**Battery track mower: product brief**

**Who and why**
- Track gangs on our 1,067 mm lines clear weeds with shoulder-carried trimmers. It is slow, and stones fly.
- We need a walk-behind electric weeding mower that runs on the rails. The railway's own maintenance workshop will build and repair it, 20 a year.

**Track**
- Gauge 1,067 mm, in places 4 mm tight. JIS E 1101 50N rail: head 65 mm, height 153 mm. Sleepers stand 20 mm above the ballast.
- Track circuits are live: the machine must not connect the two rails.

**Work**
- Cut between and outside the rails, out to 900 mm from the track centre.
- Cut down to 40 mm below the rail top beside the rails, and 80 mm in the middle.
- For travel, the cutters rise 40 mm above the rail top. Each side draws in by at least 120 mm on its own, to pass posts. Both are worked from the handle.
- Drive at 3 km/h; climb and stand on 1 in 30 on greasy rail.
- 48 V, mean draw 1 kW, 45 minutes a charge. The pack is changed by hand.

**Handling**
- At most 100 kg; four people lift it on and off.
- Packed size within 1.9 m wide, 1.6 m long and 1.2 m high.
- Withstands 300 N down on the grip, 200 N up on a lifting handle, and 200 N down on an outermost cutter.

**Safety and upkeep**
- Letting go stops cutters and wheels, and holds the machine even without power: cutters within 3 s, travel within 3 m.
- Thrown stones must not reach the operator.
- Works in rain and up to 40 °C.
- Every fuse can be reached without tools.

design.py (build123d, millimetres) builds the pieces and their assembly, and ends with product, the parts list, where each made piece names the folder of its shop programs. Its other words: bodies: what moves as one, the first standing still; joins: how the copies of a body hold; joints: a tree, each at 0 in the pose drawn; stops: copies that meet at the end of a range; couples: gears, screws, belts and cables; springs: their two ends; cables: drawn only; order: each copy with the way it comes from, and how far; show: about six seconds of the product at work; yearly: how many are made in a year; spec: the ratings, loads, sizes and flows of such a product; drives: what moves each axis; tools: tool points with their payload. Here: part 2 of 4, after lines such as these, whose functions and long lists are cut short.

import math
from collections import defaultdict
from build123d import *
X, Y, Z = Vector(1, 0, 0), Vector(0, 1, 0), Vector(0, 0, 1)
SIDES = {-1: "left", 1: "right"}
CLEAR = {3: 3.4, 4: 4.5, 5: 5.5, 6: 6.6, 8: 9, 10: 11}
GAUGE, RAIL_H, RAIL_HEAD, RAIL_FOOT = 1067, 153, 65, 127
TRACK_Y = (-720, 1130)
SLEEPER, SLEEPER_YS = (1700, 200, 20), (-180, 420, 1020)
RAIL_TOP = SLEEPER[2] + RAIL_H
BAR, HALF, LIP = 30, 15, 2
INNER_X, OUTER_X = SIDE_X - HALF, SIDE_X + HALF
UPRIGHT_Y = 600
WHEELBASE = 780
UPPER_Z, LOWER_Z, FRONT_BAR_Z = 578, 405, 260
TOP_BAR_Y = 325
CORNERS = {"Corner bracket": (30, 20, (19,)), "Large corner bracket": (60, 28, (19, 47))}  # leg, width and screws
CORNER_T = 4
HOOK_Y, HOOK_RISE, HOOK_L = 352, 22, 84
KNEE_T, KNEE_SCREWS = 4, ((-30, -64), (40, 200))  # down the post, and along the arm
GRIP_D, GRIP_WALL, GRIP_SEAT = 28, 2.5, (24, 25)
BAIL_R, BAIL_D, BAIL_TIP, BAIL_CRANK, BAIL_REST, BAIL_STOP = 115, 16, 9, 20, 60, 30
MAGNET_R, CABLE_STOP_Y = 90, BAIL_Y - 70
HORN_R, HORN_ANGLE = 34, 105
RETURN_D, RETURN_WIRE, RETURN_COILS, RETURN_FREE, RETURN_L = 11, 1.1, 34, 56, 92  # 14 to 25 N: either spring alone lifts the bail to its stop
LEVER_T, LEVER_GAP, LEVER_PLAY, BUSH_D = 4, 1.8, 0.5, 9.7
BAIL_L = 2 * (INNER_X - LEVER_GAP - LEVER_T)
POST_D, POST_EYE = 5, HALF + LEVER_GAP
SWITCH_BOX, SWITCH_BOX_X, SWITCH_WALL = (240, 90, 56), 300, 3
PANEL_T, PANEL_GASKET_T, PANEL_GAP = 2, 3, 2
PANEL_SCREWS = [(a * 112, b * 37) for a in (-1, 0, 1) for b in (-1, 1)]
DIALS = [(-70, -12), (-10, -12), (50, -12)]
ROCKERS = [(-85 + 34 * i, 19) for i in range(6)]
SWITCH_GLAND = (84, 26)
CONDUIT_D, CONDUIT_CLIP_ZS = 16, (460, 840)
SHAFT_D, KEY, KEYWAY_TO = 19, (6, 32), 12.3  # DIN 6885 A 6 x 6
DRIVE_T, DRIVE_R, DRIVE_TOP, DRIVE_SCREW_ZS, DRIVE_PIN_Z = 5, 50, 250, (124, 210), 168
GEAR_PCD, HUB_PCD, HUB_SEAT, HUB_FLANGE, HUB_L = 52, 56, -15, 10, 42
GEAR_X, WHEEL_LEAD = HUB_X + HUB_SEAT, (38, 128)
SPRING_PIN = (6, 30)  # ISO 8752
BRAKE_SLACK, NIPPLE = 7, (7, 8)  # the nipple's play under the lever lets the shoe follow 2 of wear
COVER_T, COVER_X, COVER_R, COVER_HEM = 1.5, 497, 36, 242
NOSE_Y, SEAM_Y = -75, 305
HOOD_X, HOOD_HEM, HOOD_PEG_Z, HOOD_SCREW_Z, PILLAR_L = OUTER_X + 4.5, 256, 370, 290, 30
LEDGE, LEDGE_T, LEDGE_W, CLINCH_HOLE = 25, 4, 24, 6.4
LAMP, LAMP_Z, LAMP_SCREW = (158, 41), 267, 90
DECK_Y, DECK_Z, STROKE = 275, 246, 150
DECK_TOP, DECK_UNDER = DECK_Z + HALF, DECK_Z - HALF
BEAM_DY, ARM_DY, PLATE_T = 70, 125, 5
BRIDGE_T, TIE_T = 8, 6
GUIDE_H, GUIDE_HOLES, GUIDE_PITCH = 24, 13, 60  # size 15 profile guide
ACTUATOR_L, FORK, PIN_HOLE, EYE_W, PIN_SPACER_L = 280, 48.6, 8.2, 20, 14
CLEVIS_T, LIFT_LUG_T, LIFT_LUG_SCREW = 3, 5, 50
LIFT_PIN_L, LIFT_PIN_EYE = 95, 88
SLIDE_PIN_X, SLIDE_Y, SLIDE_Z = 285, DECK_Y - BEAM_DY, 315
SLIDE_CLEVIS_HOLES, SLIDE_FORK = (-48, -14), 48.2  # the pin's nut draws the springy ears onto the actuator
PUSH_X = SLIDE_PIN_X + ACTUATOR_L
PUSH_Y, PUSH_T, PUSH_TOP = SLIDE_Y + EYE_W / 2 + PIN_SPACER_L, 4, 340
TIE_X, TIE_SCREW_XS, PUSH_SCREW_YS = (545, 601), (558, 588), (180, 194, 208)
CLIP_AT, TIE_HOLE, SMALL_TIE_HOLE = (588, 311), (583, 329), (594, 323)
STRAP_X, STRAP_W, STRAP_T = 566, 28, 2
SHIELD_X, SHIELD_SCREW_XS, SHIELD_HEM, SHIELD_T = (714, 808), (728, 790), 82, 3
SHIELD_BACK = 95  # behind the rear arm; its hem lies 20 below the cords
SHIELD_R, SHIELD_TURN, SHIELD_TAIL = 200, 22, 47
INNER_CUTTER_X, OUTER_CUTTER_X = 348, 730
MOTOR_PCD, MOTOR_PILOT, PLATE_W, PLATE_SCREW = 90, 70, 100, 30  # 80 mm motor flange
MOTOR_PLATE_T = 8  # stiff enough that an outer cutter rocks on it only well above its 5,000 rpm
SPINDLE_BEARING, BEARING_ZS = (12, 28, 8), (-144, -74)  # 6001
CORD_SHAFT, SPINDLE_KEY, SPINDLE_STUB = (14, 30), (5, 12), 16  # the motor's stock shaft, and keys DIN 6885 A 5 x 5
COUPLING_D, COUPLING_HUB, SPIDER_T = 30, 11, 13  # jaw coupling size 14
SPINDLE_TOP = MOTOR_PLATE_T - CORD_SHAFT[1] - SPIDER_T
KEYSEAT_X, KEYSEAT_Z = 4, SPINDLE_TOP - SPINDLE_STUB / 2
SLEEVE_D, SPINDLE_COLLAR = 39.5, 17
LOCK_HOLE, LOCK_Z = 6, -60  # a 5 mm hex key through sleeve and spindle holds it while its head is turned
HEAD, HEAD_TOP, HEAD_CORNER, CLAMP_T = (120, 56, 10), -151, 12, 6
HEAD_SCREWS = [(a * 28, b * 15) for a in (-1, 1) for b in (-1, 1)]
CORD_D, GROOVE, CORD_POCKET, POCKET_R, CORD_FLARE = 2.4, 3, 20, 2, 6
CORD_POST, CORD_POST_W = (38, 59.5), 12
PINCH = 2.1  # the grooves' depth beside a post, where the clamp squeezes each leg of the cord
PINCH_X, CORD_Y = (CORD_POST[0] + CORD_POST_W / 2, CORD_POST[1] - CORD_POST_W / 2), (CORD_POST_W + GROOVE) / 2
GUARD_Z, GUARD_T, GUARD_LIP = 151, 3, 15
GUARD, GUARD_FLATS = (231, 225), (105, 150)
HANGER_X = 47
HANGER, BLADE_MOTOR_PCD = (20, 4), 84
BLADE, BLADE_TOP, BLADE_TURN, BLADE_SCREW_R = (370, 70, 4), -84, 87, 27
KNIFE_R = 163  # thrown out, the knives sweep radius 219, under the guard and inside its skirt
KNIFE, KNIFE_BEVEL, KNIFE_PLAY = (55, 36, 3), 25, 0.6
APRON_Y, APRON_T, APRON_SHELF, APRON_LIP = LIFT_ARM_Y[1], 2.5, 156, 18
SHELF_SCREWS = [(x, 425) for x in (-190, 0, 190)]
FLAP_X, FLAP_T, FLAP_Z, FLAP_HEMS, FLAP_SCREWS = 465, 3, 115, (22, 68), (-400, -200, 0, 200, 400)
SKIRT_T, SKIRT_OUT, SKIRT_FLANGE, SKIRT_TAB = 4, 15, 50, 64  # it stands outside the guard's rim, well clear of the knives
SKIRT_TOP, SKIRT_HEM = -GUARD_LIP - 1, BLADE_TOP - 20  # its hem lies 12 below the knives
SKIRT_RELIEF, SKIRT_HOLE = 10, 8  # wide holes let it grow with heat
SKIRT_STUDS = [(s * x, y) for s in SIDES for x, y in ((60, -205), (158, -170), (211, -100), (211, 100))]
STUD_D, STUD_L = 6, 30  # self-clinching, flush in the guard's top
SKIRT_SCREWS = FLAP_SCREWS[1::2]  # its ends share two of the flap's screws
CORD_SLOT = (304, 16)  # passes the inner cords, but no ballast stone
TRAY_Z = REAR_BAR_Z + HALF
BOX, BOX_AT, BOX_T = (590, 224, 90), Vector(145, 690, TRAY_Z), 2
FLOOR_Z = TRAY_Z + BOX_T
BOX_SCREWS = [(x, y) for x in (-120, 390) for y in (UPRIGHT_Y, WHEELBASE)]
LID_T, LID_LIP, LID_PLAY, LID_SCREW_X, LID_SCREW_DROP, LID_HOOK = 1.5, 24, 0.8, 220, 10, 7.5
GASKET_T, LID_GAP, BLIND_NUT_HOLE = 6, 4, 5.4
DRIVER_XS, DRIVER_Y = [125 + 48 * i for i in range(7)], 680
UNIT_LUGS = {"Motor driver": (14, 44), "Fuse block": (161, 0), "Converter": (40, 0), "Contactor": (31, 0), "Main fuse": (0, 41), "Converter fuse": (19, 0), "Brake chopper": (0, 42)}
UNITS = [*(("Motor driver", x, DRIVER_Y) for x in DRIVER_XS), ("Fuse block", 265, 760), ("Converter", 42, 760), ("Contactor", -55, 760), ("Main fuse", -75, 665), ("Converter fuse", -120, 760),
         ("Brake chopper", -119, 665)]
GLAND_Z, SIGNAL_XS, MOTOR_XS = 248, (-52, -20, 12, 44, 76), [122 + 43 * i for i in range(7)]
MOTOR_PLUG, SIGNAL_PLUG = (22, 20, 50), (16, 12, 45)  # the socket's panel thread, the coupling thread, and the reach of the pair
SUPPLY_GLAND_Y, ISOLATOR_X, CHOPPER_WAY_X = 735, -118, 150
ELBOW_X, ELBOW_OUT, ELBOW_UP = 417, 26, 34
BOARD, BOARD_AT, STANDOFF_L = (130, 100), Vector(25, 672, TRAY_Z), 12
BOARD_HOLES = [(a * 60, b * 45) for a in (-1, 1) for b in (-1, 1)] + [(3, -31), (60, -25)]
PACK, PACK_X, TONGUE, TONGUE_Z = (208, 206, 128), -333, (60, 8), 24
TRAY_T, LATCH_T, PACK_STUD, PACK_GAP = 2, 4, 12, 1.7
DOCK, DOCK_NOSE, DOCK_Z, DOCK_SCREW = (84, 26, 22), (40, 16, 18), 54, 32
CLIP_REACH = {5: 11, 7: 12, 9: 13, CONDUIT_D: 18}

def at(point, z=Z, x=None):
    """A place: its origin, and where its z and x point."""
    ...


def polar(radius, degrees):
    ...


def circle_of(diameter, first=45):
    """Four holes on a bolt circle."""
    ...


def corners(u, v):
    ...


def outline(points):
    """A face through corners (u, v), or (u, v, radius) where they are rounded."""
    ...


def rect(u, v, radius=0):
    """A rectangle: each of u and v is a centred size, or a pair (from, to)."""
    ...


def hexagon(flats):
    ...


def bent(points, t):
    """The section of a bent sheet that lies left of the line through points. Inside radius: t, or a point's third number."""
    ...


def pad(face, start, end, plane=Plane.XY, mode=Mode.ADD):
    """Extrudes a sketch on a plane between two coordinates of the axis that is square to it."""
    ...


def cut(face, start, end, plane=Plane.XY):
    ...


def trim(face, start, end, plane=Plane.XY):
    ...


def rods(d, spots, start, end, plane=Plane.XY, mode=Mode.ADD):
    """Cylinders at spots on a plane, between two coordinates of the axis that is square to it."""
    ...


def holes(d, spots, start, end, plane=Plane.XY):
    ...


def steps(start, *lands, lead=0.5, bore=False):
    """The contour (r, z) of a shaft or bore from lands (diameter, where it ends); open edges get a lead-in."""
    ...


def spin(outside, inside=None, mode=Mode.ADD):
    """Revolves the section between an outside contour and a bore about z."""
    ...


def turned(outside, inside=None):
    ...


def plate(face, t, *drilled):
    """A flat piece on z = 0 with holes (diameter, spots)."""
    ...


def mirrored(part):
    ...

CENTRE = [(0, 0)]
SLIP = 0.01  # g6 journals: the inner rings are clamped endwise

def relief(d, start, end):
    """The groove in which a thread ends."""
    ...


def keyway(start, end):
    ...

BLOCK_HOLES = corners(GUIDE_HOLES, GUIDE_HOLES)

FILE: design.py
def clevis(fork, height, ends, screws):
    """A channel along x with an ear on each side; the pin lies along y."""
    half, rim, top = fork / 2 + CLEVIS_T, 18, height + 10
    side = [(ends[0], 0), (ends[1], 0), *([(ends[1], rim, 3), (30, rim, 6)] if ends[1] > 30 else []), (12, top, 10), (-12, top, 10), (-30, rim, 6), (ends[0], rim, 3)]
    with BuildPart() as piece:
        pad(bent([(-half, top), (-half, 0), (half, 0), (half, top)], CLEVIS_T), *ends, Plane.YZ)
        trim(outline(side), -half, half, Plane.XZ)
        holes(PIN_HOLE, [(0, height)], -half, half, Plane.XZ)
        holes(CLEAR[6], [(x, 0) for x in screws], 0, CLEVIS_T)
    return piece.part


def make_lift_clevis():
    return clevis(FORK, UPPER_Z - ACTUATOR_L - DECK_TOP, (-BEAM_DY - HALF, BEAM_DY + HALF), (-BEAM_DY, BEAM_DY))


def make_slide_clevis():
    return clevis(SLIDE_FORK, SLIDE_Z - DECK_TOP, (-60, 12), SLIDE_CLEVIS_HOLES)


def make_lift_lug():
    """Its origin lies in the front face of the top crossbar, on the centre line."""
    pin = DECK_Y - TOP_BAR_Y + HALF
    with BuildPart() as piece:
        pad(bent([(LIFT_LUG_SCREW + 13, 0), (FORK / 2, 0, 1.5 * LIFT_LUG_T), (FORK / 2, pin - 13)], LIFT_LUG_T), -13, 13)
        trim(rect((0, LIFT_LUG_SCREW + 13), 26, 12), pin - 13, 0, Plane.XZ)
        trim(rect((pin - 13, 20), 26, 12), 0, LIFT_LUG_SCREW + 13, Plane.YZ)
        holes(CLEAR[6], [(LIFT_LUG_SCREW, 0)], -LIFT_LUG_T, 0, Plane.XZ)
        holes(PIN_HOLE, [(pin, 0)], 0, FORK, Plane.YZ)
    return piece.part


TIE_SCREWS = [(x - PUSH_X, s * ARM_DY) for x in TIE_SCREW_XS for s in SIDES]
PUSH_SCREWS = [(x - PUSH_X, y - DECK_Y) for x in TIE_SCREW_XS for y in PUSH_SCREW_YS]


def make_tie_plate():
    return plate(rect(tuple(x - PUSH_X for x in TIE_X), 2 * ARM_DY + 22, 4), TIE_T, (CLEAR[6], TIE_SCREWS), (6, PUSH_SCREWS))


def make_right_push_bracket():
    """Its origin lies on the tie plate, level with the pin and the spindle."""
    back, foot, (inner, outer) = PUSH_Y + PUSH_T - DECK_Y, DECK_TOP + TIE_T, (x - PUSH_X for x in TIE_X)
    toe = PUSH_SCREW_YS[0] - 11 - DECK_Y
    with BuildPart() as piece:
        pad(bent([(toe, 0), (back, 0), (back, PUSH_TOP - foot)], PUSH_T), inner, outer, Plane.YZ)
        trim(rect((inner, outer), (-20, PUSH_TOP - foot), 10), toe, back, Plane.XZ)
        holes(CLEAR[6], PUSH_SCREWS, 0, PUSH_T)
        holes(PIN_HOLE, [(0, SLIDE_Z - foot)], back - PUSH_T, back, Plane.XZ)
        holes(CLEAR[6], [(x - PUSH_X, z - foot) for x, z in (CLIP_AT, TIE_HOLE)], back - PUSH_T, back, Plane.XZ)
        holes(4, [(SMALL_TIE_HOLE[0] - PUSH_X, SMALL_TIE_HOLE[1] - foot)], back - PUSH_T, back, Plane.XZ)
    return piece.part


def make_left_push_bracket():
    return mirrored(make_right_push_bracket())


def make_wing_strap():
    half, under = ARM_DY + HALF + STRAP_T, -HALF - STRAP_T
    with BuildPart() as piece:
        pad(bent([(-half, 8), (-half, under), (half, under), (half, 8)], STRAP_T), -STRAP_W / 2, STRAP_W / 2, Plane.YZ)
        holes(CLEAR[6], CENTRE, -half, half, Plane.XZ)
    return piece.part


def make_right_shield():
    """Its origin lies in the underside of the rear arm, level with the spindle."""
    inner, outer = (x - OUTER_CUTTER_X for x in SHIELD_X)
    run, lean = polar(SHIELD_TAIL, SHIELD_TURN)
    with BuildPart() as piece:
        pad(bent([(outer, SHIELD_BACK), (inner - 50, SHIELD_BACK, SHIELD_R), (inner - 50 - run, SHIELD_BACK - lean)], SHIELD_T), SHIELD_HEM - DECK_UNDER, -8)
        pad(bent([(SHIELD_BACK, -8), (SHIELD_BACK, 0), (-12, 0)], SHIELD_T), inner, outer, Plane.YZ)
        holes(CLEAR[6], [(x - OUTER_CUTTER_X, 0) for x in SHIELD_SCREW_XS], -SHIELD_T, 0)
    return piece.part


def make_left_shield():
    return mirrored(make_right_shield())


# ---------------------------------------------------------------- Cutters

SEAT_ENDS = [z + SPINDLE_BEARING[2] for z in BEARING_ZS]
SLEEVE_SEAT = SPINDLE_BEARING[1] - 0.02  # N7, well below the land that is pressed into the flange
FLOAT_SEAT, BEARING_FLOAT = SPINDLE_BEARING[1] + 0.01, 0.5  # H7: the lower ring floats endwise
PILOT_SEAT = (MOTOR_PLATE_T - 3.5, MOTOR_PLATE_T - 0.5)  # the flange's spigot rises through the plate, and centres the motor
SPINDLE_FLANGE = steps(-29, (52, -7), (102, 0), (MOTOR_PILOT + 4, PILOT_SEAT[1])), steps(-29, (40, -11), (45, PILOT_SEAT[0]), (MOTOR_PILOT, PILOT_SEAT[1]), bore=True)
SLEEVE = (steps(BEARING_ZS[0] - 1, (33.5, SEAT_ENDS[1] + 1), (SLEEVE_D, -29), (40.08, -11), (44, -7)),
          steps(BEARING_ZS[0] - 1, (FLOAT_SEAT, SEAT_ENDS[0] + BEARING_FLOAT), (24, BEARING_ZS[1]), (SLEEVE_SEAT, SEAT_ENDS[1] + 2), (30, LOCK_Z + 6), (COUPLING_D + 3, -7), bore=True))
SPINDLE_RELIEF = (8, HEAD_TOP + 0.5, HEAD_TOP + 3.5)
SPINDLE = steps(HEAD_TOP - 18, (10, SPINDLE_RELIEF[2]), (SPINDLE_BEARING[0] - SLIP, SEAT_ENDS[1]), (SPINDLE_COLLAR, SPINDLE_TOP - SPINDLE_STUB), (CORD_SHAFT[0], SPINDLE_TOP), lead=1)  # M10 x 1.25 trimmer thread
BEARING_SPACER = steps(SEAT_ENDS[0], (16, BEARING_ZS[1]), lead=0), steps(SEAT_ENDS[0], (13, BEARING_ZS[1]), lead=0, bore=True)
SLINGER = steps(HEAD_TOP, (34, BEARING_ZS[0] - 2), (27, BEARING_ZS[0] - BEARING_FLOAT), (17, BEARING_ZS[0]), lead=0), steps(HEAD_TOP, (12.1, BEARING_ZS[0]), lead=0.3, bore=True)
SHAFT_SHOULDER, SHAFT_END = -29, -72
BLADE_HUB = steps(BLADE_TOP, (70, BLADE_TOP + 10), (38, -GUARD_T - 2)), steps(BLADE_TOP, (SHAFT_D, SHAFT_SHOULDER), (32, -GUARD_T - 2), bore=True)  # its rim is the anti-wrap cup
KNIFE_BUSH_L = KNIFE[2] + KNIFE_PLAY + 2
KNIFE_BUSH = steps(0, (22, 2), (15.6, KNIFE_BUSH_L), lead=0.3), steps(0, (10.2, KNIFE_BUSH_L), lead=0, bore=True)
SKIRT_SPACER = steps(SKIRT_TOP, (20, -GUARD_T)), steps(SKIRT_TOP, (CLEAR[6], -GUARD_T), lead=0, bore=True)


def make_spindle_flange():
    with BuildPart() as piece:
        spin(*SPINDLE_FLANGE)
        holes(5, circle_of(MOTOR_PCD), -7, 0)
    return piece.part


def make_spindle_sleeve():
    with BuildPart() as piece:
        spin(*SLEEVE)
        holes(LOCK_HOLE, [(0, LOCK_Z)], -SLEEVE_D, 0, Plane.XZ)
    return piece.part


def make_spindle():
    with BuildPart() as piece:
        spin(SPINDLE)
        relief(*SPINDLE_RELIEF)
        cut(rect(*SPINDLE_KEY, SPINDLE_KEY[0] / 2).moved(Pos(0, KEYSEAT_Z)), KEYSEAT_X, CORD_SHAFT[0], Plane.YZ)
        holes(LOCK_HOLE, [(0, LOCK_Z)], -SPINDLE_COLLAR, SPINDLE_COLLAR, Plane.XZ)
    return piece.part


def make_bearing_spacer():
    return turned(*BEARING_SPACER)


def make_slinger():
    return turned(*SLINGER)


def cord_pocket():
    """The room for a cord in one end of the head, with its flared mouth."""
    end, half = HEAD[0] / 2, CORD_POST_W / 2 + GROOVE
    side = [(CORD_POCKET, half, POCKET_R), (end, half, CORD_FLARE), (end, 21, 0), (end + 6, 21, 0)]
    return outline(side + [(u, -v, r) for u, v, r in side[::-1]])


def cord_post():
    return rect(CORD_POST, CORD_POST_W, CORD_POST_W / 2)


def make_cord_head():
    """A cut length of cord is doubled round a post. Each leg crosses a saddle in its groove, and stays clamped there if the other breaks."""
    way = cord_pocket() - cord_post()
    with BuildPart() as piece:
        pad(rect(HEAD[0], HEAD[1], HEAD_CORNER), 0, HEAD[2])
        holes(10, CENTRE, 0, HEAD[2])
        holes(CLEAR[5], HEAD_SCREWS, 0, HEAD[2])
        for turn in (0, 180):
            cut(way.rotate(Axis.Z, turn), 0, GROOVE)
            pad(rect(PINCH_X, 4 * CORD_Y).rotate(Axis.Z, turn), PINCH, GROOVE)
        holes(GROOVE, [spot for x in PINCH_X for spot in corners(x, CORD_Y)], 0, GROOVE)
    return piece.part


def make_cord_clamp():
    """Squeezes the cords onto the head's saddles. With its screws eased a turn, new cords go in through its window."""
    window = rect(2 * CORD_POST[0] + 6, CORD_POST_W + 2 * GROOVE, 3)
    return plate(rect(HEAD[0], HEAD[1], HEAD_CORNER) - window, CLAMP_T, (28, CENTRE), (5, HEAD_SCREWS))


def make_guard():
    (x, y), (front, side) = GUARD, GUARD_FLATS
    right = [(front, -y), (x, -side), (x, side), (front, y)]
    rim = right + [(-u, v) for u, v in right[::-1]]
    inset, spots = 2 * GUARD_T + 1, [Vector(p) for p in rim]
    ways = [(b - a).normalized() for a, b in zip(spots, spots[1:] + spots[:1])]
    reliefs = [inset * math.tan(math.radians(ways[i - 1].get_angle(way)) / 2) + 0.5 for i, way in enumerate(ways)]
    with BuildPart() as piece:
        pad(Face(outline(rim).outer_wire().offset_2d(-inset, kind=Kind.INTERSECTION)), -GUARD_T, 0)
        for i in range(-1, len(rim) - 1):
            a, b = spots[i] + ways[i] * reliefs[i], spots[i + 1] - ways[i] * reliefs[i + 1]
            lip = bent([(0, -GUARD_LIP), (0, 0), (-inset - 2, 0)], GUARD_T)
            extrude(Plane(b, x_dir=ways[i].cross(Z), z_dir=-ways[i]) * lip, (b - a).length)
        holes(CLEAR[6], [(u, v - DECK_Y) for u, v in SHELF_SCREWS], -GUARD_T, 0)
        holes(60.4, CENTRE, -GUARD_T, 0)
        holes(CLEAR[6], circle_of(BLADE_MOTOR_PCD) + corners(HANGER_X, BEAM_DY), -GUARD_T, 0)
        holes(STUD_D, SKIRT_STUDS, -GUARD_T, 0)
    return piece.part


def make_skirt():
    """One band whose ends turn in against the apron. Each face has a mitred flange that reaches in under the guard's lip"""
    (x, y), (front, side), back = GUARD, GUARD_FLATS, APRON_Y - APRON_T - DECK_Y
    slant, half = math.atan2(y - side, x - front), x + SKIRT_OUT
    right = [(front + SKIRT_OUT * math.tan(slant / 2), -y - SKIRT_OUT), (half, -side - SKIRT_OUT * math.tan(math.pi / 4 - slant / 2)), (half, back), (half - SKIRT_TAB, back)]
    plan = [(-u, v) for u, v in right[::-1]] + right
    folds, shoulder = [Vector(p) for p in plan[1:-1]], SKIRT_TOP - 2 * SKIRT_T - 1
    ways = [(b - a).normalized() for a, b in zip(folds, folds[1:])]
    flange = bent([(0, shoulder), (0, SKIRT_TOP), (-SKIRT_FLANGE, SKIRT_TOP)], SKIRT_T)
    cord_z = DECK_TOP + HEAD_TOP - HEAD[2] + CORD_D / 2 - GUARD_Z
    with BuildPart() as piece:
        pad(bent(plan, SKIRT_T), SKIRT_HEM, shoulder)
        for a, b, way in zip(folds, folds[1:], ways):
            extrude(Plane(b - way * SKIRT_RELIEF, x_dir=way.cross(Z), z_dir=-way) * flange, (b - a).length - 2 * SKIRT_RELIEF)
        for fold, before, after in zip(folds[1:], ways, ways[1:]):
            cut(rect(3 * SKIRT_FLANGE, SKIRT_T).moved(at(fold, Z, after - before)), SKIRT_TOP - SKIRT_T, SKIRT_TOP)
        cut(rect(*CORD_SLOT, CORD_SLOT[1] / 2).moved(Pos(0, cord_z)), -half, half, Plane.YZ)
        holes(SKIRT_HOLE, SKIRT_STUDS, SKIRT_TOP - SKIRT_T, SKIRT_TOP)
        holes(SKIRT_HOLE, [(u, FLAP_Z - GUARD_Z) for u in SKIRT_SCREWS], back - SKIRT_T, back, Plane.XZ)
    return piece.part


def make_skirt_spacer():
    return turned(*SKIRT_SPACER)


def tube(d, wall, length):
    return turned([(d / 2, 0), (d / 2, length)], [(d / 2 - wall, 0), (d / 2 - wall, length)])


def make_guard_hanger():
    return tube(*HANGER, DECK_UNDER - GUARD_Z)


def make_blade_hub():
    with BuildPart() as piece:
        spin(*BLADE_HUB)
        keyway(BLADE_TOP, SHAFT_SHOULDER)
        holes(8, [(s * BLADE_SCREW_R, 0) for s in SIDES], BLADE_TOP, BLADE_TOP + 10)
    return piece.part


def make_blade():
    return plate(rect(BLADE[0], BLADE[1], 6), BLADE[2], (10.2, [(x, 0) for x in (-KNIFE_R, 0, KNIFE_R)]), (8.4, [(s * BLADE_SCREW_R, 0) for s in SIDES]))


def make_knife():
    reach, width, t = KNIFE
    with BuildPart() as piece:
        pad(rect((-width / 2, reach), width), 0, t)
        for s in SIDES:
            cut(outline([(s * width / 2, 0), (s * width / 2, t), (s * (width / 2 - t / math.tan(math.radians(KNIFE_BEVEL))), t)]), -width, reach, Plane.YZ)
        holes(16, CENTRE, 0, t)
    return piece.part


def make_knife_bush():
    return turned(*KNIFE_BUSH)


# ---------------------------------------------------------------- Handle

GRIP_PLUG = steps(0, (GRIP_D, 3), (GRIP_SEAT[0] + 0.06, 24)), steps(0, (8, 24), lead=0, bore=True)
GRIP_L = 2 * (INNER_X - 3)


def make_grip():
    d, depth = GRIP_SEAT
    with BuildPart() as piece:
        add(tube(GRIP_D, GRIP_WALL, GRIP_L))
        holes(d, CENTRE, 0, depth)
        holes(d, CENTRE, GRIP_L - depth, GRIP_L)
    return piece.part


def make_grip_plug():
    return turned(*GRIP_PLUG)


def make_knee_plate():
    """Its origin lies where the handle's post and arm cross."""
    (downs, backs), rim = KNEE_SCREWS, 12
    foot, end = downs[-1] - rim, backs[-1] + rim
    face = outline([(-rim, rim, 4), (-rim, foot, 4), (rim, foot, 8), (end, -rim, 4), (end, rim, 4)])
    return plate(face, KNEE_T, (CLEAR[6], [(0, v) for v in downs] + [(u, 0) for u in backs]))


def make_bail_spring():
    return tube(RETURN_D, RETURN_WIRE, RETURN_L)

def make_bail_lever():
    """Drawn at rest, about its pivot: the tail lies on the stop, and cable and return spring pull on the horn."""
    with BuildPart() as piece:
        pad(rect((-BAIL_TIP, BAIL_R + BAIL_TIP), 2 * BAIL_TIP, BAIL_TIP).rotate(Axis.Z, BAIL_REST), 0, LEVER_T)
        pad(outline([(-BAIL_STOP - 8, BUSH_D / 2, 2), (-13, BUSH_D / 2, 3), (-13, -13, 12), (13, -13, 12), (13, 15), (-BAIL_STOP - 8, 15, 4)]), 0, LEVER_T)
        pad(rect((0, HORN_R + BAIL_TIP), 2 * BAIL_TIP, BAIL_TIP).rotate(Axis.Z, HORN_ANGLE), 0, LEVER_T)
        holes(10, CENTRE, 0, LEVER_T)
        holes(4, [polar(BAIL_CRANK, HORN_ANGLE)], 0, LEVER_T)
        holes(6, [polar(HORN_R, HORN_ANGLE)], 0, LEVER_T)
        holes(6.3, [polar(MAGNET_R, BAIL_REST)], 0, LEVER_T)
        holes(CLEAR[5], [polar(BAIL_R, BAIL_REST)], 0, LEVER_T)
    return piece.part


def make_bail_bar():
    with BuildPart() as piece:
        rods(BAIL_D, CENTRE, 0, BAIL_L)
        holes(5, CENTRE, 0, 12)
        holes(5, CENTRE, BAIL_L - 12, BAIL_L)
    return piece.part


def make_switch_box():
    (length, width, height), wall = SWITCH_BOX, SWITCH_WALL
    with BuildPart() as piece:
        pad(rect(length, width, 8), 0, height)
        cut(rect(length - 2 * wall, width - 2 * wall, 5), wall, height)
        rods(13, PANEL_SCREWS, wall, height)
        rods(7.5, PANEL_SCREWS, height, height + PANEL_GAP)  # the panel stops on these, with its gasket squeezed by a third
        holes(2.7, PANEL_SCREWS, height - 12, height + PANEL_GAP)
        holes(CLEAR[6], [(s * 90, 0) for s in SIDES], 0, wall)
        holes(3, corners(96, 32), 0, wall)  # drains
        holes(22.4, [SWITCH_GLAND], -width / 2, wall - width / 2, Plane.XZ)
        holes(16.4, [(0, SWITCH_GLAND[1])], length / 2 - wall, length / 2, Plane.YZ)
    return piece.part


def make_switch_panel():
    with BuildPart() as piece:
        pad(rect(SWITCH_BOX[0], SWITCH_BOX[1], 8), 0, PANEL_T)
        holes(4, PANEL_SCREWS, 0, PANEL_T)
        holes(22.4, DIALS, 0, PANEL_T)  # IEC 60947-5-1 D22 holes
        for spot in ROCKERS:
            cut(rect(19.2, 12.9).moved(Pos(*spot)), 0, PANEL_T)
    return piece.part


def make_panel_gasket():
    length, width, _ = SWITCH_BOX
    return plate(rect(length, width, 8) - rect(length - 30, width - 30, 3), PANEL_GASKET_T, (8, PANEL_SCREWS))


# ---------------------------------------------------------------- Electrical box and battery tray

def tray(length, width, height, t):
    """A floor on z = 0 with four walls folded up, edge to edge at the corners."""
    for long, short, plane in ((length, width, Plane.YZ), (width, length, Plane.XZ)):
        pad(bent([(-short / 2, height), (-short / 2, 0), (short / 2, 0), (short / 2, height)], t), 3 * t - long / 2, long / 2 - 3 * t, plane)
        for s in SIDES:
            pad(rect((s * short / 2, s * (short / 2 - t)), (3 * t, height)), t + 0.2 - long / 2, long / 2 - t - 0.2, plane)


def in_box(spots):
    return [(x - BOX_AT.X, y - BOX_AT.Y) for x, y in spots]


def unit_screws(name, x, y):
    return [(x + s * UNIT_LUGS[name][0], y + s * UNIT_LUGS[name][1]) for s in SIDES]


STANDOFFS = [(BOARD_AT.X + u, BOARD_AT.Y + v) for u, v in BOARD_HOLES]


def make_electrical_box():
    """Floor, front and back; the two ends are welded on."""
    (length, width, height), level = BOX, GLAND_Z - TRAY_Z
    with BuildPart() as piece:
        pad(bent([(-width / 2, height), (-width / 2, 0), (width / 2, 0), (width / 2, height)], BOX_T), BOX_T - length / 2, length / 2 - BOX_T, Plane.YZ)
        holes(CLEAR[6], in_box(BOX_SCREWS), 0, BOX_T)
        holes(BLIND_NUT_HOLE, in_box([spot for unit in UNITS for spot in unit_screws(*unit)]), 0, BOX_T)
        holes(4.2, in_box(STANDOFFS), 0, BOX_T)
        for (d, _, _), xs in ((SIGNAL_PLUG, SIGNAL_XS), (MOTOR_PLUG, [*MOTOR_XS, ELBOW_X])):
            holes(d + 0.4, [(x - BOX_AT.X, level) for x in xs], -width / 2, BOX_T - width / 2, Plane.XZ)
        holes(22.4, [(ISOLATOR_X - BOX_AT.X, level)], width / 2 - BOX_T, width / 2, Plane.XZ)
        holes(BLIND_NUT_HOLE, [(s * LID_SCREW_X, height - LID_SCREW_DROP) for s in SIDES], -width / 2, width / 2, Plane.XZ)
    return piece.part


def box_end(*drilled):
    half = BOX[1] / 2
    return plate(outline([(-half, 0, 2 * BOX_T), (half, 0, 2 * BOX_T), (half, BOX[2]), (-half, BOX[2])]), BOX_T, *drilled)


def make_left_box_end():
    return box_end((16.4, [(SUPPLY_GLAND_Y - BOX_AT.Y, GLAND_Z - TRAY_Z)]))


def make_right_box_end():
    return box_end()


def make_box_lid():
    """Drawn upside down. Its front lip hooks over two screw heads, and its back lip is screwed to the wall. Its corner reliefs lie outside the gasket."""
    width, spots = BOX[1] + 2 * (LID_PLAY + LID_T), [(s * LID_SCREW_X, LID_T + LID_GAP + LID_SCREW_DROP) for s in SIDES]
    with BuildPart() as piece:
        tray(BOX[0] + 14, width, LID_LIP, LID_T)
        holes(CLEAR[4], spots, -width / 2, 0, Plane.XZ)
        holes(LID_HOOK, spots, 0, width / 2, Plane.XZ)
    return piece.part


def make_lid_gasket():
    with BuildPart() as piece:
        pad(rect(BOX[0] + 4, BOX[1] + 1, 1), 0, GASKET_T)
        cut(rect(BOX[0] - 20, BOX[1] - 20, 3), 0, GASKET_T)
    return piece.part


def make_control_board():
    return plate(rect(*BOARD), 1.6, (3.2, BOARD_HOLES))


def make_battery_tray():
    """Its origin lies midway between the two rear crossbars."""
    half, end = PACK[0] / 2 + TRAY_T + 1, (WHEELBASE - UPRIGHT_Y) / 2 + HALF
    with BuildPart() as piece:
        pad(bent([(-half, 30), (-half, 0), (half, 0), (half, 30)], TRAY_T), 3 * TRAY_T - end, end, Plane.XZ)
        pad(bent([(-end, DOCK_Z + 18), (-end, 0), (0, 0)], TRAY_T), 3 * TRAY_T - half, half - 3 * TRAY_T, Plane.YZ)
        cut(rect(TONGUE[0] + 1, TONGUE[1] + 1, 1).moved(Pos(0, TONGUE_Z)), -end, TRAY_T - end, Plane.XZ)
        cut(rect(DOCK_NOSE[0] + 1, DOCK_NOSE[1] + 1, 1).moved(Pos(0, DOCK_Z)), -end, TRAY_T - end, Plane.XZ)
        holes(CLEAR[5], [(s * DOCK_SCREW, DOCK_Z) for s in SIDES], -end, TRAY_T - end, Plane.XZ)
        cut(rect(130, 130, 15), 0, TRAY_T)
        holes(CLEAR[6], corners(60, end - HALF), 0, TRAY_T)
    return piece.part


def make_pack_latch():
    """A hook over the pack's stud. With its thumb screw eased half a turn, it swings aside and hangs on it."""
    reach, half = HALF + TONGUE_Z, (PACK_STUD + 1) / 2
    low, high, top = reach - half, reach + half, reach + half + 10
    mouth = [(18, low - 6, 3), (0, low, 0), (-half, low, 6), (-half, high, 6), (18, high, 2)]
    return plate(outline([(-18, -13, 12), (18, -13, 12), *mouth, (18, top, 6), (-18, top, 12)]), LATCH_T, (CLEAR[6], CENTRE))


# ---------------------------------------------------------------- Standard parts

def shank(d, length):
    spin([(d / 2 - 0.5, -length), (d / 2, 0.5 - length), (d / 2, 0)])


def make_cap_screw(d, length):
    """ISO 4762."""
    head, key = {4: (7, 3), 5: (8.5, 4), 6: (10, 5), 8: (13, 6)}[d]
    with BuildPart() as piece:
        shank(d, length)
        spin([(head / 2, 0), (head / 2, 0.9 * d), (0.45 * head, d)])
        cut(hexagon(key), 0.45 * d, d)
    return piece.part


def make_button_screw(d, length):
    """ISO 7380."""
    head, key = {4: (7.6, 2.5), 5: (9.5, 3), 6: (10.5, 4), 8: (14, 5)}[d]
    with BuildPart() as piece:
        shank(d, length)
        spin([(head / 2, 0), (head / 2, 0.08 * d), (0.42 * head, 0.36 * d, 0.6 * d), (0.2 * head, 0.55 * d)])
        cut(hexagon(key), 0.22 * d, d)
    return piece.part


def make_hex_bolt(d, length):
    """ISO 4017."""
    flats, height = {6: (10, 4), 8: (13, 5.3), 10: (16, 6.4)}[d]
    with BuildPart() as piece:
        shank(d, length)
        pad(hexagon(flats), 0, height)
    return piece.part


def make_pan_screw(d, length):
    """ISO 7045, and the self-tapping screw with the same head."""
    head, height = {3: (5.6, 2.4), 3.5: (6.6, 2.9)}[d]
    with BuildPart() as piece:
        shank(d, length)
        spin([(head / 2, 0), (head / 2, height / 2), (0.3 * head, height)])
        cut(rect(d, 0.7), height / 2, height)
        cut(rect(0.7, d), height / 2, height)
    return piece.part


def make_nut(d, flats, height, collar=0):
    """ISO 4035, or ISO 7040 with the collar of its nylon ring."""
    with BuildPart() as piece:
        pad(hexagon(flats), 0, height)
        if collar:
            spin([(0.47 * flats, height), (0.4 * flats, height + collar)])
        holes(d, CENTRE, 0, height + collar)
    return piece.part


def make_washer(bore, outside, t):
    return tube(outside, (outside - bore) / 2, t)


def make_hammer_nut(d):
    """For slot 8: z = 0 is the face of the bar, and x runs along the slot."""
    with BuildPart() as piece:
        spin([(6.3, -LIP - 4.5), (7.8, -LIP - 3), (7.8, -LIP), (3.8, -LIP), (3.8, -0.5)])
        trim(rect(7.8, 20), -10, 0)
        holes(d, CENTRE, -10, 0)
    return piece.part


def make_inner_ring(size):
    bore, outside, width = size
    return make_washer(bore, bore + 0.32 * (outside - bore), width)


def make_outer_ring(size):
    bore, outside, width = size
    return make_washer(bore + 0.32 * (outside - bore) + 0.5, outside, width)


def make_key(size=KEY, floor=6):
    """Lies in a shaft along z, on its +x side."""
    with BuildPart() as piece:
        pad(rect(*size, size[0] / 2), floor, floor + size[0], Plane.YZ)
    return piece.part


def make_set_screw(d, length):
    """ISO 4026."""
    with BuildPart() as piece:
        shank(d, length)
        cut(hexagon(d / 2), -d / 2, 0)
    return piece.part


def make_spring_pin():
    d, length = SPRING_PIN
    with BuildPart() as piece:
        spin(steps(0, (d, length), lead=0.3), steps(0, (d - 2.4, length), lead=0, bore=True))
        cut(rect((0, d), 0.5), 0, length)
    return piece.part


def make_clevis_pin():
    with BuildPart() as piece:
        spin(steps(-LIFT_PIN_L, (7.95, 0), (14, 3), lead=1))
        holes(2, [(0, -LIFT_PIN_EYE)], -5, 5, Plane.XZ)
    return piece.part


def make_hitch_clip():
    """Its straight leg lies along y, through the pin at the origin."""
    with BuildPart() as piece:
        with BuildLine():
            FilletPolyline((0, 12), (0, -20), (9, -20), (9, -11), (2.8, -6), (5.2, 0), (2.8, 6), (6, 12), radius=3)
        with BuildSketch(Plane((0, 12, 0), z_dir=-Y)):
            Circle(0.8)
        sweep()
    return piece.part


def make_spring_post():
    with BuildPart() as piece:
        shank(6, 7)
        pad(hexagon(10), 0, 3)
        spin(steps(3, (7, POST_EYE - 1), (POST_D, POST_EYE + 1), (10, POST_EYE + 3), lead=0))
    return piece.part


def make_cable_nipple():
    return turned(steps(0, NIPPLE), steps(0, (1.5, NIPPLE[1]), lead=0, bore=True))


def jaws(*turns):
    """The jaws of a coupling, as wedges that run out past its rim."""
    return [outline([polar(8, turn - 25), polar(20, turn - 25), polar(20, turn + 25), polar(8, turn + 25)]) for turn in turns]


def make_coupling_hub():
    """Its jaws stand on z = 0; the set screw bears on the key."""
    with BuildPart() as piece:
        rods(COUPLING_D + 2, CENTRE, -COUPLING_HUB, 0)
        for jaw in jaws(0, 180):
            pad(jaw, 0, SPIDER_T - 1.5)
        rods(COUPLING_D, CENTRE, -COUPLING_HUB, SPIDER_T, mode=Mode.INTERSECT)
        holes(CORD_SHAFT[0], CENTRE, -COUPLING_HUB, 0)
        cut(rect((0, KEYSEAT_X + SPINDLE_KEY[0] + 0.3), SPINDLE_KEY[0]), -COUPLING_HUB, 0)
        holes(4, [(0, -COUPLING_HUB / 2)], 0, COUPLING_D, Plane.YZ)
    return piece.part


def make_coupling_spider():
    with BuildPart() as piece:
        rods(COUPLING_D, CENTRE, 0, SPIDER_T)
        for jaw in jaws(0, 90, 180, 270):
            cut(jaw, 0, SPIDER_T)
        holes(9, CENTRE, 0, SPIDER_T)
    return piece.part


def make_end_cap():
    with BuildPart() as piece:
        pad(rect(BAR, BAR, 2), 0, 3)
        chamfer(piece.faces().sort_by(Axis.Z)[-1].edges(), 0.8)
        spin([(3.1, -7), (3.44, -6), (3.44, 0)])
    return piece.part


def make_corner_bracket(name):
    """A tab at the end of each leg keys it into the slot."""
    leg, width, screws = CORNERS[name]
    with BuildPart() as piece:
        pad(outline([(0, 0), (leg, 0), (leg, CORNER_T), (CORNER_T, leg), (0, leg)]), -width / 2, width / 2)
        cut(rect((CORNER_T, leg), (CORNER_T, leg)), 2.5 - width / 2, width / 2 - 2.5)
        for plane in (Plane.XZ, Plane.YZ):
            pad(rect((leg - 3, leg), 8), -LIP, 0, plane)
            holes(CLEAR[6], [(u, 0) for u in screws], 0, CORNER_T, plane)
    return piece.part


def make_tie_hook():
    """An eye bolt with its captive snap hook, which the cord holds up toward +y."""
    slope = Plane((0, 0, 12), x_dir=X, z_dir=Z.rotate(Axis.X, HOOK_RISE))
    with BuildPart() as piece:
        shank(6, 8)
        rods(14, CENTRE, 0, 3)
        rods(22, [(0, 12)], -2.5, 2.5, Plane.YZ)
        holes(14, [(0, 12)], -2.5, 2.5, Plane.YZ)
        loop = outline([(-22, 2, 15), (22, 2, 15), (6, HOOK_L - 12, 4), (-6, HOOK_L - 12, 4)]) - outline([(-14, 8, 9), (14, 8, 9), (3, HOOK_L - 26, 2), (-3, HOOK_L - 26, 2)])
        extrude(slope * loop, 3, both=True)
        with Locations(slope.from_local_coords((0, HOOK_L - 8))):
            Sphere(8)
    return piece.part


def clip_eye(d):
    """How far beside a P-clip's screw, and how high, its cable runs."""
    return CLIP_REACH[d], d / 2 + 1.6


def make_cable_clip(d):
    """A P-clip: the screw stands at the origin, and the cable runs along y."""
    with BuildPart() as piece:
        pad(rect((-7, CLIP_REACH[d]), 13), 0, 2)
        rods(d + 3, [clip_eye(d)], -6.5, 6.5, Plane.XZ)
        holes(d + 0.2, [clip_eye(d)], -6.5, 6.5, Plane.XZ)
        holes(CLEAR[6], CENTRE, 0, 2)
    return piece.part


def make_grommet():
    return turned(steps(-1.5, (14, 0), (9.9, COVER_T), (14, COVER_T + 1.5), lead=0), steps(-1.5, (4.2, COVER_T + 1.5), lead=0, bore=True))


def make_cable_plug():
    return turned(steps(0, (11, 32), lead=2.5), steps(0, (4.1, 32), lead=0, bore=True))


def make_clinch_nut():
    return turned(steps(-0.9, (CLINCH_HOLE, 0), (8.7, 2), lead=0), steps(-0.9, (5, 2), lead=0, bore=True))


def make_clinch_stud():
    """Its head lies flush in the sheet, at z = 0."""
    return turned([(STUD_D / 2, 0), (STUD_D / 2, STUD_L - 0.6), (STUD_D / 2 - 0.6, STUD_L)])


def make_blind_nut():
    with BuildPart() as piece:
        spin(steps(-1.4, (BLIND_NUT_HOLE, 0), (8, 3), (5.2, 9.8), lead=0))
        holes(4, CENTRE, -1.4, 5.7)
    return piece.part


def make_cable_adjuster():
    with BuildPart() as piece:
        shank(6, 14)
        pad(hexagon(10), 0, 4)
        rods(8, CENTRE, 4, 14)
        holes(2.4, CENTRE, -14, 6)
        holes(5.2, CENTRE, 6, 14)
    return piece.part


def make_thumb_screw(d, length):
    """DIN 464."""
    collar, height = {4: (6, 9.5), 6: (10, 15)}[d]
    with BuildPart() as piece:
        shank(d, length)
        spin(steps(0, (2 * d, collar), (4 * d, height)))
    return piece.part


def make_pillar():
    with BuildPart() as piece:
        shank(6, 10)
        pad(hexagon(10), 0, PILLAR_L)
        holes(6, CENTRE, PILLAR_L - 14, PILLAR_L)
    return piece.part


def make_blanking_plug():
    return turned(steps(-5, (LOCK_HOLE + 0.08, 0), (9, 1.5)))


def make_gland(thread, bore):
    with BuildPart() as piece:
        rods(thread, CENTRE, -10, 0)
        pad(hexagon(thread + 3), 0, 3.5)
        spin([(thread / 2, 3.5), (thread / 2, 5.5), (thread / 2 + 2.6, 5.5), (thread / 2 + 2.6, 19), (thread / 2, 25)])
        holes(bore, CENTRE, -10, 25)
    return piece.part


def make_conduit_elbow():
    """Its thread points to -z, and the conduit leaves toward +x."""
    with BuildPart() as piece:
        rods(22, CENTRE, -10, ELBOW_OUT)
        pad(hexagon(25), 0, 3.5)
        rods(26, [(0, ELBOW_OUT)], -13, ELBOW_UP, Plane.YZ)
        holes(15, CENTRE, -10, ELBOW_OUT)
        holes(CONDUIT_D + 0.2, [(0, ELBOW_OUT)], -9, ELBOW_UP, Plane.YZ)
    return piece.part


def make_socket(size):
    """A panel socket with a key in its mouth."""
    panel, coupling, _ = size
    with BuildPart() as piece:
        rods(panel, CENTRE, -10, 0)
        pad(hexagon(panel + 4), 0, 3.5)
        rods(coupling, CENTRE, 3.5, 15)
        holes(coupling - 3, CENTRE, 6, 15)
        pad(rect(1.6, (coupling / 2 - 2.5, coupling / 2 - 1)), 6, 14)
    return piece.part


def make_plug(size):
    """Drawn about its socket's origin."""
    _, coupling, reach = size
    with BuildPart() as piece:
        spin(steps(7, (coupling + 5, 21), (coupling + 2, reach - 10), (coupling - 3, reach), lead=1))
        holes(coupling, CENTRE, 7, 15)
        rods(coupling - 3.4, CENTRE, 7, 15)
        cut(rect(2, (coupling / 2 - 2.7, coupling / 2 - 1)), 7, 15)
    return piece.part


def make_standoff():
    with BuildPart() as piece:
        rods(4.2, CENTRE, 0, STANDOFF_L)
        holes(3, CENTRE, STANDOFF_L - 6, STANDOFF_L)
    return piece.part


def make_magnet():
    return turned(steps(0, (6, 3), lead=0.2))


# ---------------------------------------------------------------- Bought units

def guide_section(play=0):
    side = [(7.5 + play, 0), (7.5 + play, 5.5 + play), (5.5 + play, 6.5 + play), (5.5 + play, 8.5 - play), (7.5 + play, 9.5 - play), (7.5 + play, 12.5 + play)]
    return outline(side + [(-u, v) for u, v in side[::-1]])


def guide_screws(length):
    count = length // GUIDE_PITCH + 1
    return [(GUIDE_PITCH * (i - (count - 1) / 2), 0) for i in range(count)]


def make_guide_rail(length):
    with BuildPart() as piece:
        pad(guide_section(), -length / 2, length / 2, Plane.YZ)
        trim(rect(length, 15, 1), 0, 13)  # lead-in for the blocks
        trim(rect(length, (-5, 12.5), 1), -8, 8, Plane.XZ)
        holes(CLEAR[4], guide_screws(length), 0, 13)
        holes(7.5, guide_screws(length), 8, 13)
    return piece.part


def make_guide_block():
    with BuildPart() as piece:
        pad(rect(40, 34), 4.5, GUIDE_H)
        pad(rect(57, 32, 1), 4.5, GUIDE_H - 1)
        cut(guide_section(0.03), -30, 30, Plane.YZ)
        holes(4, BLOCK_HOLES, GUIDE_H - 7, GUIDE_H)
    return piece.part


def make_actuator_head():
    """Gear case and motor. The rear pin lies along x at the origin, and the rod points to -z."""
    with BuildPart() as piece:
        pad(rect(48, (-19, 20), 3), -48, 13)
        pad(rect(43, (-18.5, 59), 6), -66, -20)
        rods(38, [(0, 39)], -138, -66)
        rods(9, [(48, -30)], 20, 24, Plane.YZ)
        rods(5, corners(15, 11), 13, 15)
        holes(8.1, CENTRE, -24, 24, Plane.YZ)
        cut(hexagon(6).moved(Pos(0, -43)), 51, 59, Plane.XZ)  # a hex key winds it by hand
    return piece.part


def make_actuator_tube():
    with BuildPart() as piece:
        pad(rect(33, 35, 5), -255, -66)
        for s in SIDES:
            cut(rect((s * 8, s * 9.5), (-18, -16.7)), -255, -66)
        holes(26.1, CENTRE, -92 - STROKE, -80)
        holes(20.1, CENTRE, -255, -80)
    return piece.part


def make_actuator_rod():
    with BuildPart() as piece:
        rods(26, CENTRE, -92, -80)
        rods(20, CENTRE, 10 - ACTUATOR_L, -92)
        pad(rect(22, (-11 - ACTUATOR_L, 16 - ACTUATOR_L), 5), -EYE_W / 2, EYE_W / 2, Plane.YZ)
        holes(8.1, [(0, -ACTUATOR_L)], -EYE_W, EYE_W, Plane.YZ)
    return piece.part


def rotor(shaft, core, start, end, play=0, mode=Mode.ADD):
    """The shaft and magnet core inside a motor, or with play the room for them."""
    rods(shaft + play, CENTRE, start, end + play, mode=mode)
    rods(core + 10 * play, CENTRE, start + 20 - play, end - 12 + play, mode=mode)


def keyed_end(shoulder, end, thread):
    """A motor's output below z = 0, with its keyseat and tapped end."""
    rods(25, CENTRE, shoulder, 0)
    spin([(SHAFT_D / 2 - 0.5, end), (SHAFT_D / 2, end + 0.5), (SHAFT_D / 2, shoulder)])
    cut(rect(KEY[0], KEY[1], KEY[0] / 2).moved(Pos(0, (shoulder + end) / 2)), 6, 12, Plane.YZ)
    holes(thread, CENTRE, end, end + 24)


def make_cord_motor():
    """Its flange stands on z = 0, and its lead leaves toward +y."""
    with BuildPart() as piece:
        pad(rect(80, 80, 8), 0, 6)
        rods(MOTOR_PILOT - 0.05, CENTRE, -3, 0)
        spin(steps(6, (72, 16), (69, 70), (72, 86), lead=1.5))
        rods(14, [(0, 50)], 30, 44, Plane.XZ)
        holes(CLEAR[5], circle_of(MOTOR_PCD), 0, 6)
        rotor(CORD_SHAFT[0], 38, -3, 76, 0.1, Mode.SUBTRACT)
    return piece.part


def make_cord_rotor():
    """Sold with its key."""
    d, length = CORD_SHAFT
    with BuildPart() as piece:
        rotor(d, 38, -3, 76)
        spin([(d / 2 - 0.5, -length), (d / 2, 0.5 - length), (d / 2, -3)])
        pad(rect(SPINDLE_KEY[0], (2 - length, 22 - length), SPINDLE_KEY[0] / 2), KEYSEAT_X, KEYSEAT_X + SPINDLE_KEY[0], Plane.YZ)
    return piece.part


def make_blade_motor():
    with BuildPart() as piece:
        spin(steps(0, (104, 16), (96, 88), (104, 104), lead=1.5))
        with Locations((0, 0, 52)), PolarLocations(49, 18, start_angle=0):
            Box(5, 3, 76)
        rods(60, CENTRE, -GUARD_T, 0)
        rods(13, [(0, 45)], 40, 58, Plane.XZ)
        holes(6, circle_of(BLADE_MOTOR_PCD), 0, 14)
        rotor(25, 54, -GUARD_T, 94, 0.1, Mode.SUBTRACT)
    return piece.part


def make_blade_rotor():
    with BuildPart() as piece:
        rotor(25, 54, -GUARD_T, 94)
        keyed_end(SHAFT_SHOULDER, SHAFT_END, 10)
    return piece.part


def make_wheel_motor():
    """Its face stands on z = 0, and its lead leaves toward +x."""
    with BuildPart() as piece:
        spin(steps(0, (62, 66), (57, 140), lead=1.5))
        rods(40, CENTRE, -DRIVE_T, 0)
        rods(14, [(0, WHEEL_LEAD[1])], 20, WHEEL_LEAD[0], Plane.YZ)
        holes(5, circle_of(GEAR_PCD), 0, 12)
        rotor(25, 36, -DRIVE_T, 56, 0.1, Mode.SUBTRACT)
    return piece.part


def make_wheel_motor_shaft():
    with BuildPart() as piece:
        rotor(25, 36, -DRIVE_T, 56)
        keyed_end(HUB_SEAT, HUB_SEAT - HUB_L + 1, 8)
    return piece.part


LAMP_DEPTH = -NOSE_Y - HALF


def make_lamp():
    """Its feet stand on z = 0, and it shines along z."""
    end = [(LAMP[0] / 2 - 2, -LAMP[1] / 2, 4), (LAMP[0] / 2 + 1, 0, 90), (LAMP[0] / 2 - 2, LAMP[1] / 2, 4)]
    with BuildPart() as piece:
        pad(outline([(s * u, s * v, r) for s in SIDES for u, v, r in end]), 4, LAMP_DEPTH)
        chamfer(piece.faces().sort_by(Axis.Z)[-1].edges(), 2)
        cut(rect(133, 27, 2), LAMP_DEPTH - 9, LAMP_DEPTH)
        pad(rect(2 * LAMP_SCREW + 20, 20, 4).moved(Pos(0, FRONT_BAR_Z - LAMP_Z)), 0, 4)
        holes(CLEAR[6], [(s * LAMP_SCREW, FRONT_BAR_Z - LAMP_Z) for s in SIDES], 0, 4)
    return piece.part


def make_lamp_reflector():
    with BuildPart() as piece:
        pad(rect(133, 27, 2), LAMP_DEPTH - 9, LAMP_DEPTH - 1)
        with Locations((0, 0, LAMP_DEPTH - 3.5)), GridLocations(20.5, 0, 6, 1):
            Cone(4, 10, 5, mode=Mode.SUBTRACT)
        rods(4, corners(62, 10), LAMP_DEPTH - 1, LAMP_DEPTH)  # screw heads
    return piece.part


def make_battery():
    """Slides on two runners onto the dock; its tongue enters the tray, and the latch hooks its stud. It is charged off the machine."""
    width, length, height = PACK
    with BuildPart() as piece:
        pad(rect(width, length, 8), 6, height)
        fillet(piece.faces().sort_by(Axis.Z)[-1].edges(), 5)
        for s in SIDES:
            pad(rect((s * 78, s * 98), length - 16), 0, 6)
        pad(rect(*TONGUE, 1).moved(Pos(0, TONGUE_Z - TRAY_T)), -length / 2 - 6, 0, Plane.XZ)
        rods(PACK_STUD, [(0, TONGUE_Z - TRAY_T)], 0, length / 2 + 8, Plane.XZ)
        pad(rect(120, (length / 2 - 12, length / 2 + 34), 10), 80, 98)
        cut(rect(96, (length / 2, length / 2 + 24), 4), 80, 98)
        for u, v, depth in ((*DOCK[:2], 3), (DOCK_NOSE[0] + 1, DOCK_NOSE[1] + 1, DOCK_NOSE[2] - TRAY_T - PACK_GAP)):
            cut(rect(u, v, 3).moved(Pos(0, DOCK_Z - TRAY_T)), -length / 2, depth - length / 2, Plane.XZ)
    return piece.part


def make_pack_dock():
    """Its nose points along z, and its leads leave toward -x."""
    with BuildPart() as piece:
        pad(rect(*DOCK[:2], 4), -DOCK[2], 0)
        pad(rect(*DOCK_NOSE[:2], 3), 0, DOCK_NOSE[2])
        chamfer(piece.faces().sort_by(Axis.Z)[-1].edges(), 2)
        holes(5, [(s * DOCK_SCREW, 0) for s in SIDES], -13, 0)
    return piece.part


def unit(name, width, length, height, terminals):
    """A case on a foot with two screw holes; terminals (x, side in y, height) stand out from it."""
    u, v = UNIT_LUGS[name]
    with BuildPart() as piece:
        pad(rect(max(width, 2 * u + 11), max(length, 2 * v + 11), 2), 0, 3)
        pad(rect(width, length, 2), 3, height)
        for x, side, z in terminals:
            pad(rect((x - 7, x + 7), (side * length / 2, side * (length / 2 + 5))), z - 6, z + 6)
        holes(CLEAR[4], unit_screws(name, 0, 0), 0, 3)
    return piece.part


TERMINAL_H = 20


def make_motor_driver():
    return unit("Motor driver", 42, 76, 55, [(0, -1, GLAND_Z - FLOOR_Z), (0, 1, TERMINAL_H)])


def make_fuse_block():
    return unit("Fuse block", 312, 22, 32, [(x - UNITS[7][1], side, TERMINAL_H) for xs, side in ((DRIVER_XS, -1), ([CHOPPER_WAY_X], 1)) for x in xs])


def make_converter():
    return unit("Converter", 68, 50, 32, [(-20, -1, TERMINAL_H), (20, -1, TERMINAL_H)])


def make_contactor():
    return unit("Contactor", 50, 44, 58, [(-15, -1, TERMINAL_H), (15, -1, TERMINAL_H)])


def make_main_fuse():
    return unit("Main fuse", 26, 58, 30, [(0, -1, TERMINAL_H), (0, 1, TERMINAL_H)])


def make_converter_fuse():
    return unit("Converter fuse", 29, 24, 28, [(-7.5, -1, TERMINAL_H), (7.5, -1, TERMINAL_H)])


def make_brake_chopper():
    return unit("Brake chopper", 44, 72, 28, [])


def panel_device(bezel):
    """The threaded body and bezel of a 22 mm panel device."""
    rods(22, CENTRE, -14, 0)
    rods(19, CENTRE, -34, -14)
    spin(steps(0, (bezel, 6), lead=1))


def make_isolator():
    with BuildPart() as piece:
        panel_device(46)
        pad(rect(42, 10, 4), 6, 26)
    return piece.part


def make_stop_button():
    with BuildPart() as piece:
        panel_device(30)
        spin([(9, 6), (9, 16), (20, 18), (20, 28, 6), (6, 30)])
    return piece.part


def make_key_switch():
    with BuildPart() as piece:
        panel_device(29)
        pad(rect(20, (4, 30), 6), -1.5, 1.5, Plane.XZ)
    return piece.part


def make_speed_dial():
    with BuildPart() as piece:
        panel_device(29)
        spin([(11, 6), (10, 22)])
    return piece.part


def make_rocker_switch():
    with BuildPart() as piece:
        pad(rect(19, 12.7), -11, 0)
        pad(rect(7.8, 4.8), -17.1, -11)
        pad(rect(24, 18, 2), 0, 2)
        pad(outline([(-8.3, 2), (8.3, 2), (8.3, 5.1), (0, 3.1), (-8.3, 3.1)]), -5, 5, Plane.XZ)
        for s in SIDES:
            cut(rect((s * 7.8, s * 8.8), (-10, 0)), -7, 7, Plane.XZ)
            cut(rect((s * 7.8, s * 10), (-0.6, 0)), -7, 7, Plane.XZ)
            pad(outline([(s * 9.5, -2), (s * 10.1, -2), (s * 9.5, -6)]), -3, 3, Plane.XZ)
    return piece.part


def make_bail_switch():
    with BuildPart() as piece:
        pad(rect(28, (-26, 12), 2), 0, 4)
        pad(rect(28, 24, 2), 4, 13)
        holes(CLEAR[6], [(0, -19)], 0, 4)
    return piece.part


def make_rail():
    side = [(RAIL_FOOT / 2, -RAIL_H), (RAIL_FOOT / 2, 11 - RAIL_H, 3), (7.5, 28 - RAIL_H, 15), (7.5, -46, 15), (RAIL_HEAD / 2, -37, 3), (RAIL_HEAD / 2, 0, 13)]
    with BuildPart() as piece:
        pad(outline(side + [(-p[0], *p[1:]) for p in side[::-1]]), *TRACK_Y, Plane.XZ)
    return piece.part


def make_sleeper():
    return plate(rect(SLEEPER[0], SLEEPER[1]), SLEEPER[2])


# ---------------------------------------------------------------- Places, joins and order of assembly

PLACES, BODIES, JOINS, GROUPS = defaultdict(list), defaultdict(list, track=[]), [], []


def spot(*point):
    """A point of the machine, counted from the floor."""
    return [round(c, 3) for c in Vector(*point) + Z * RAIL_TOP]


def listed(way):
    return [round(c, 6) for c in way]


def axes(point, x, y):
    return at(point, x.cross(y), x)


def facing(s):
    return Rot(0, 0, 90 - 90 * s)
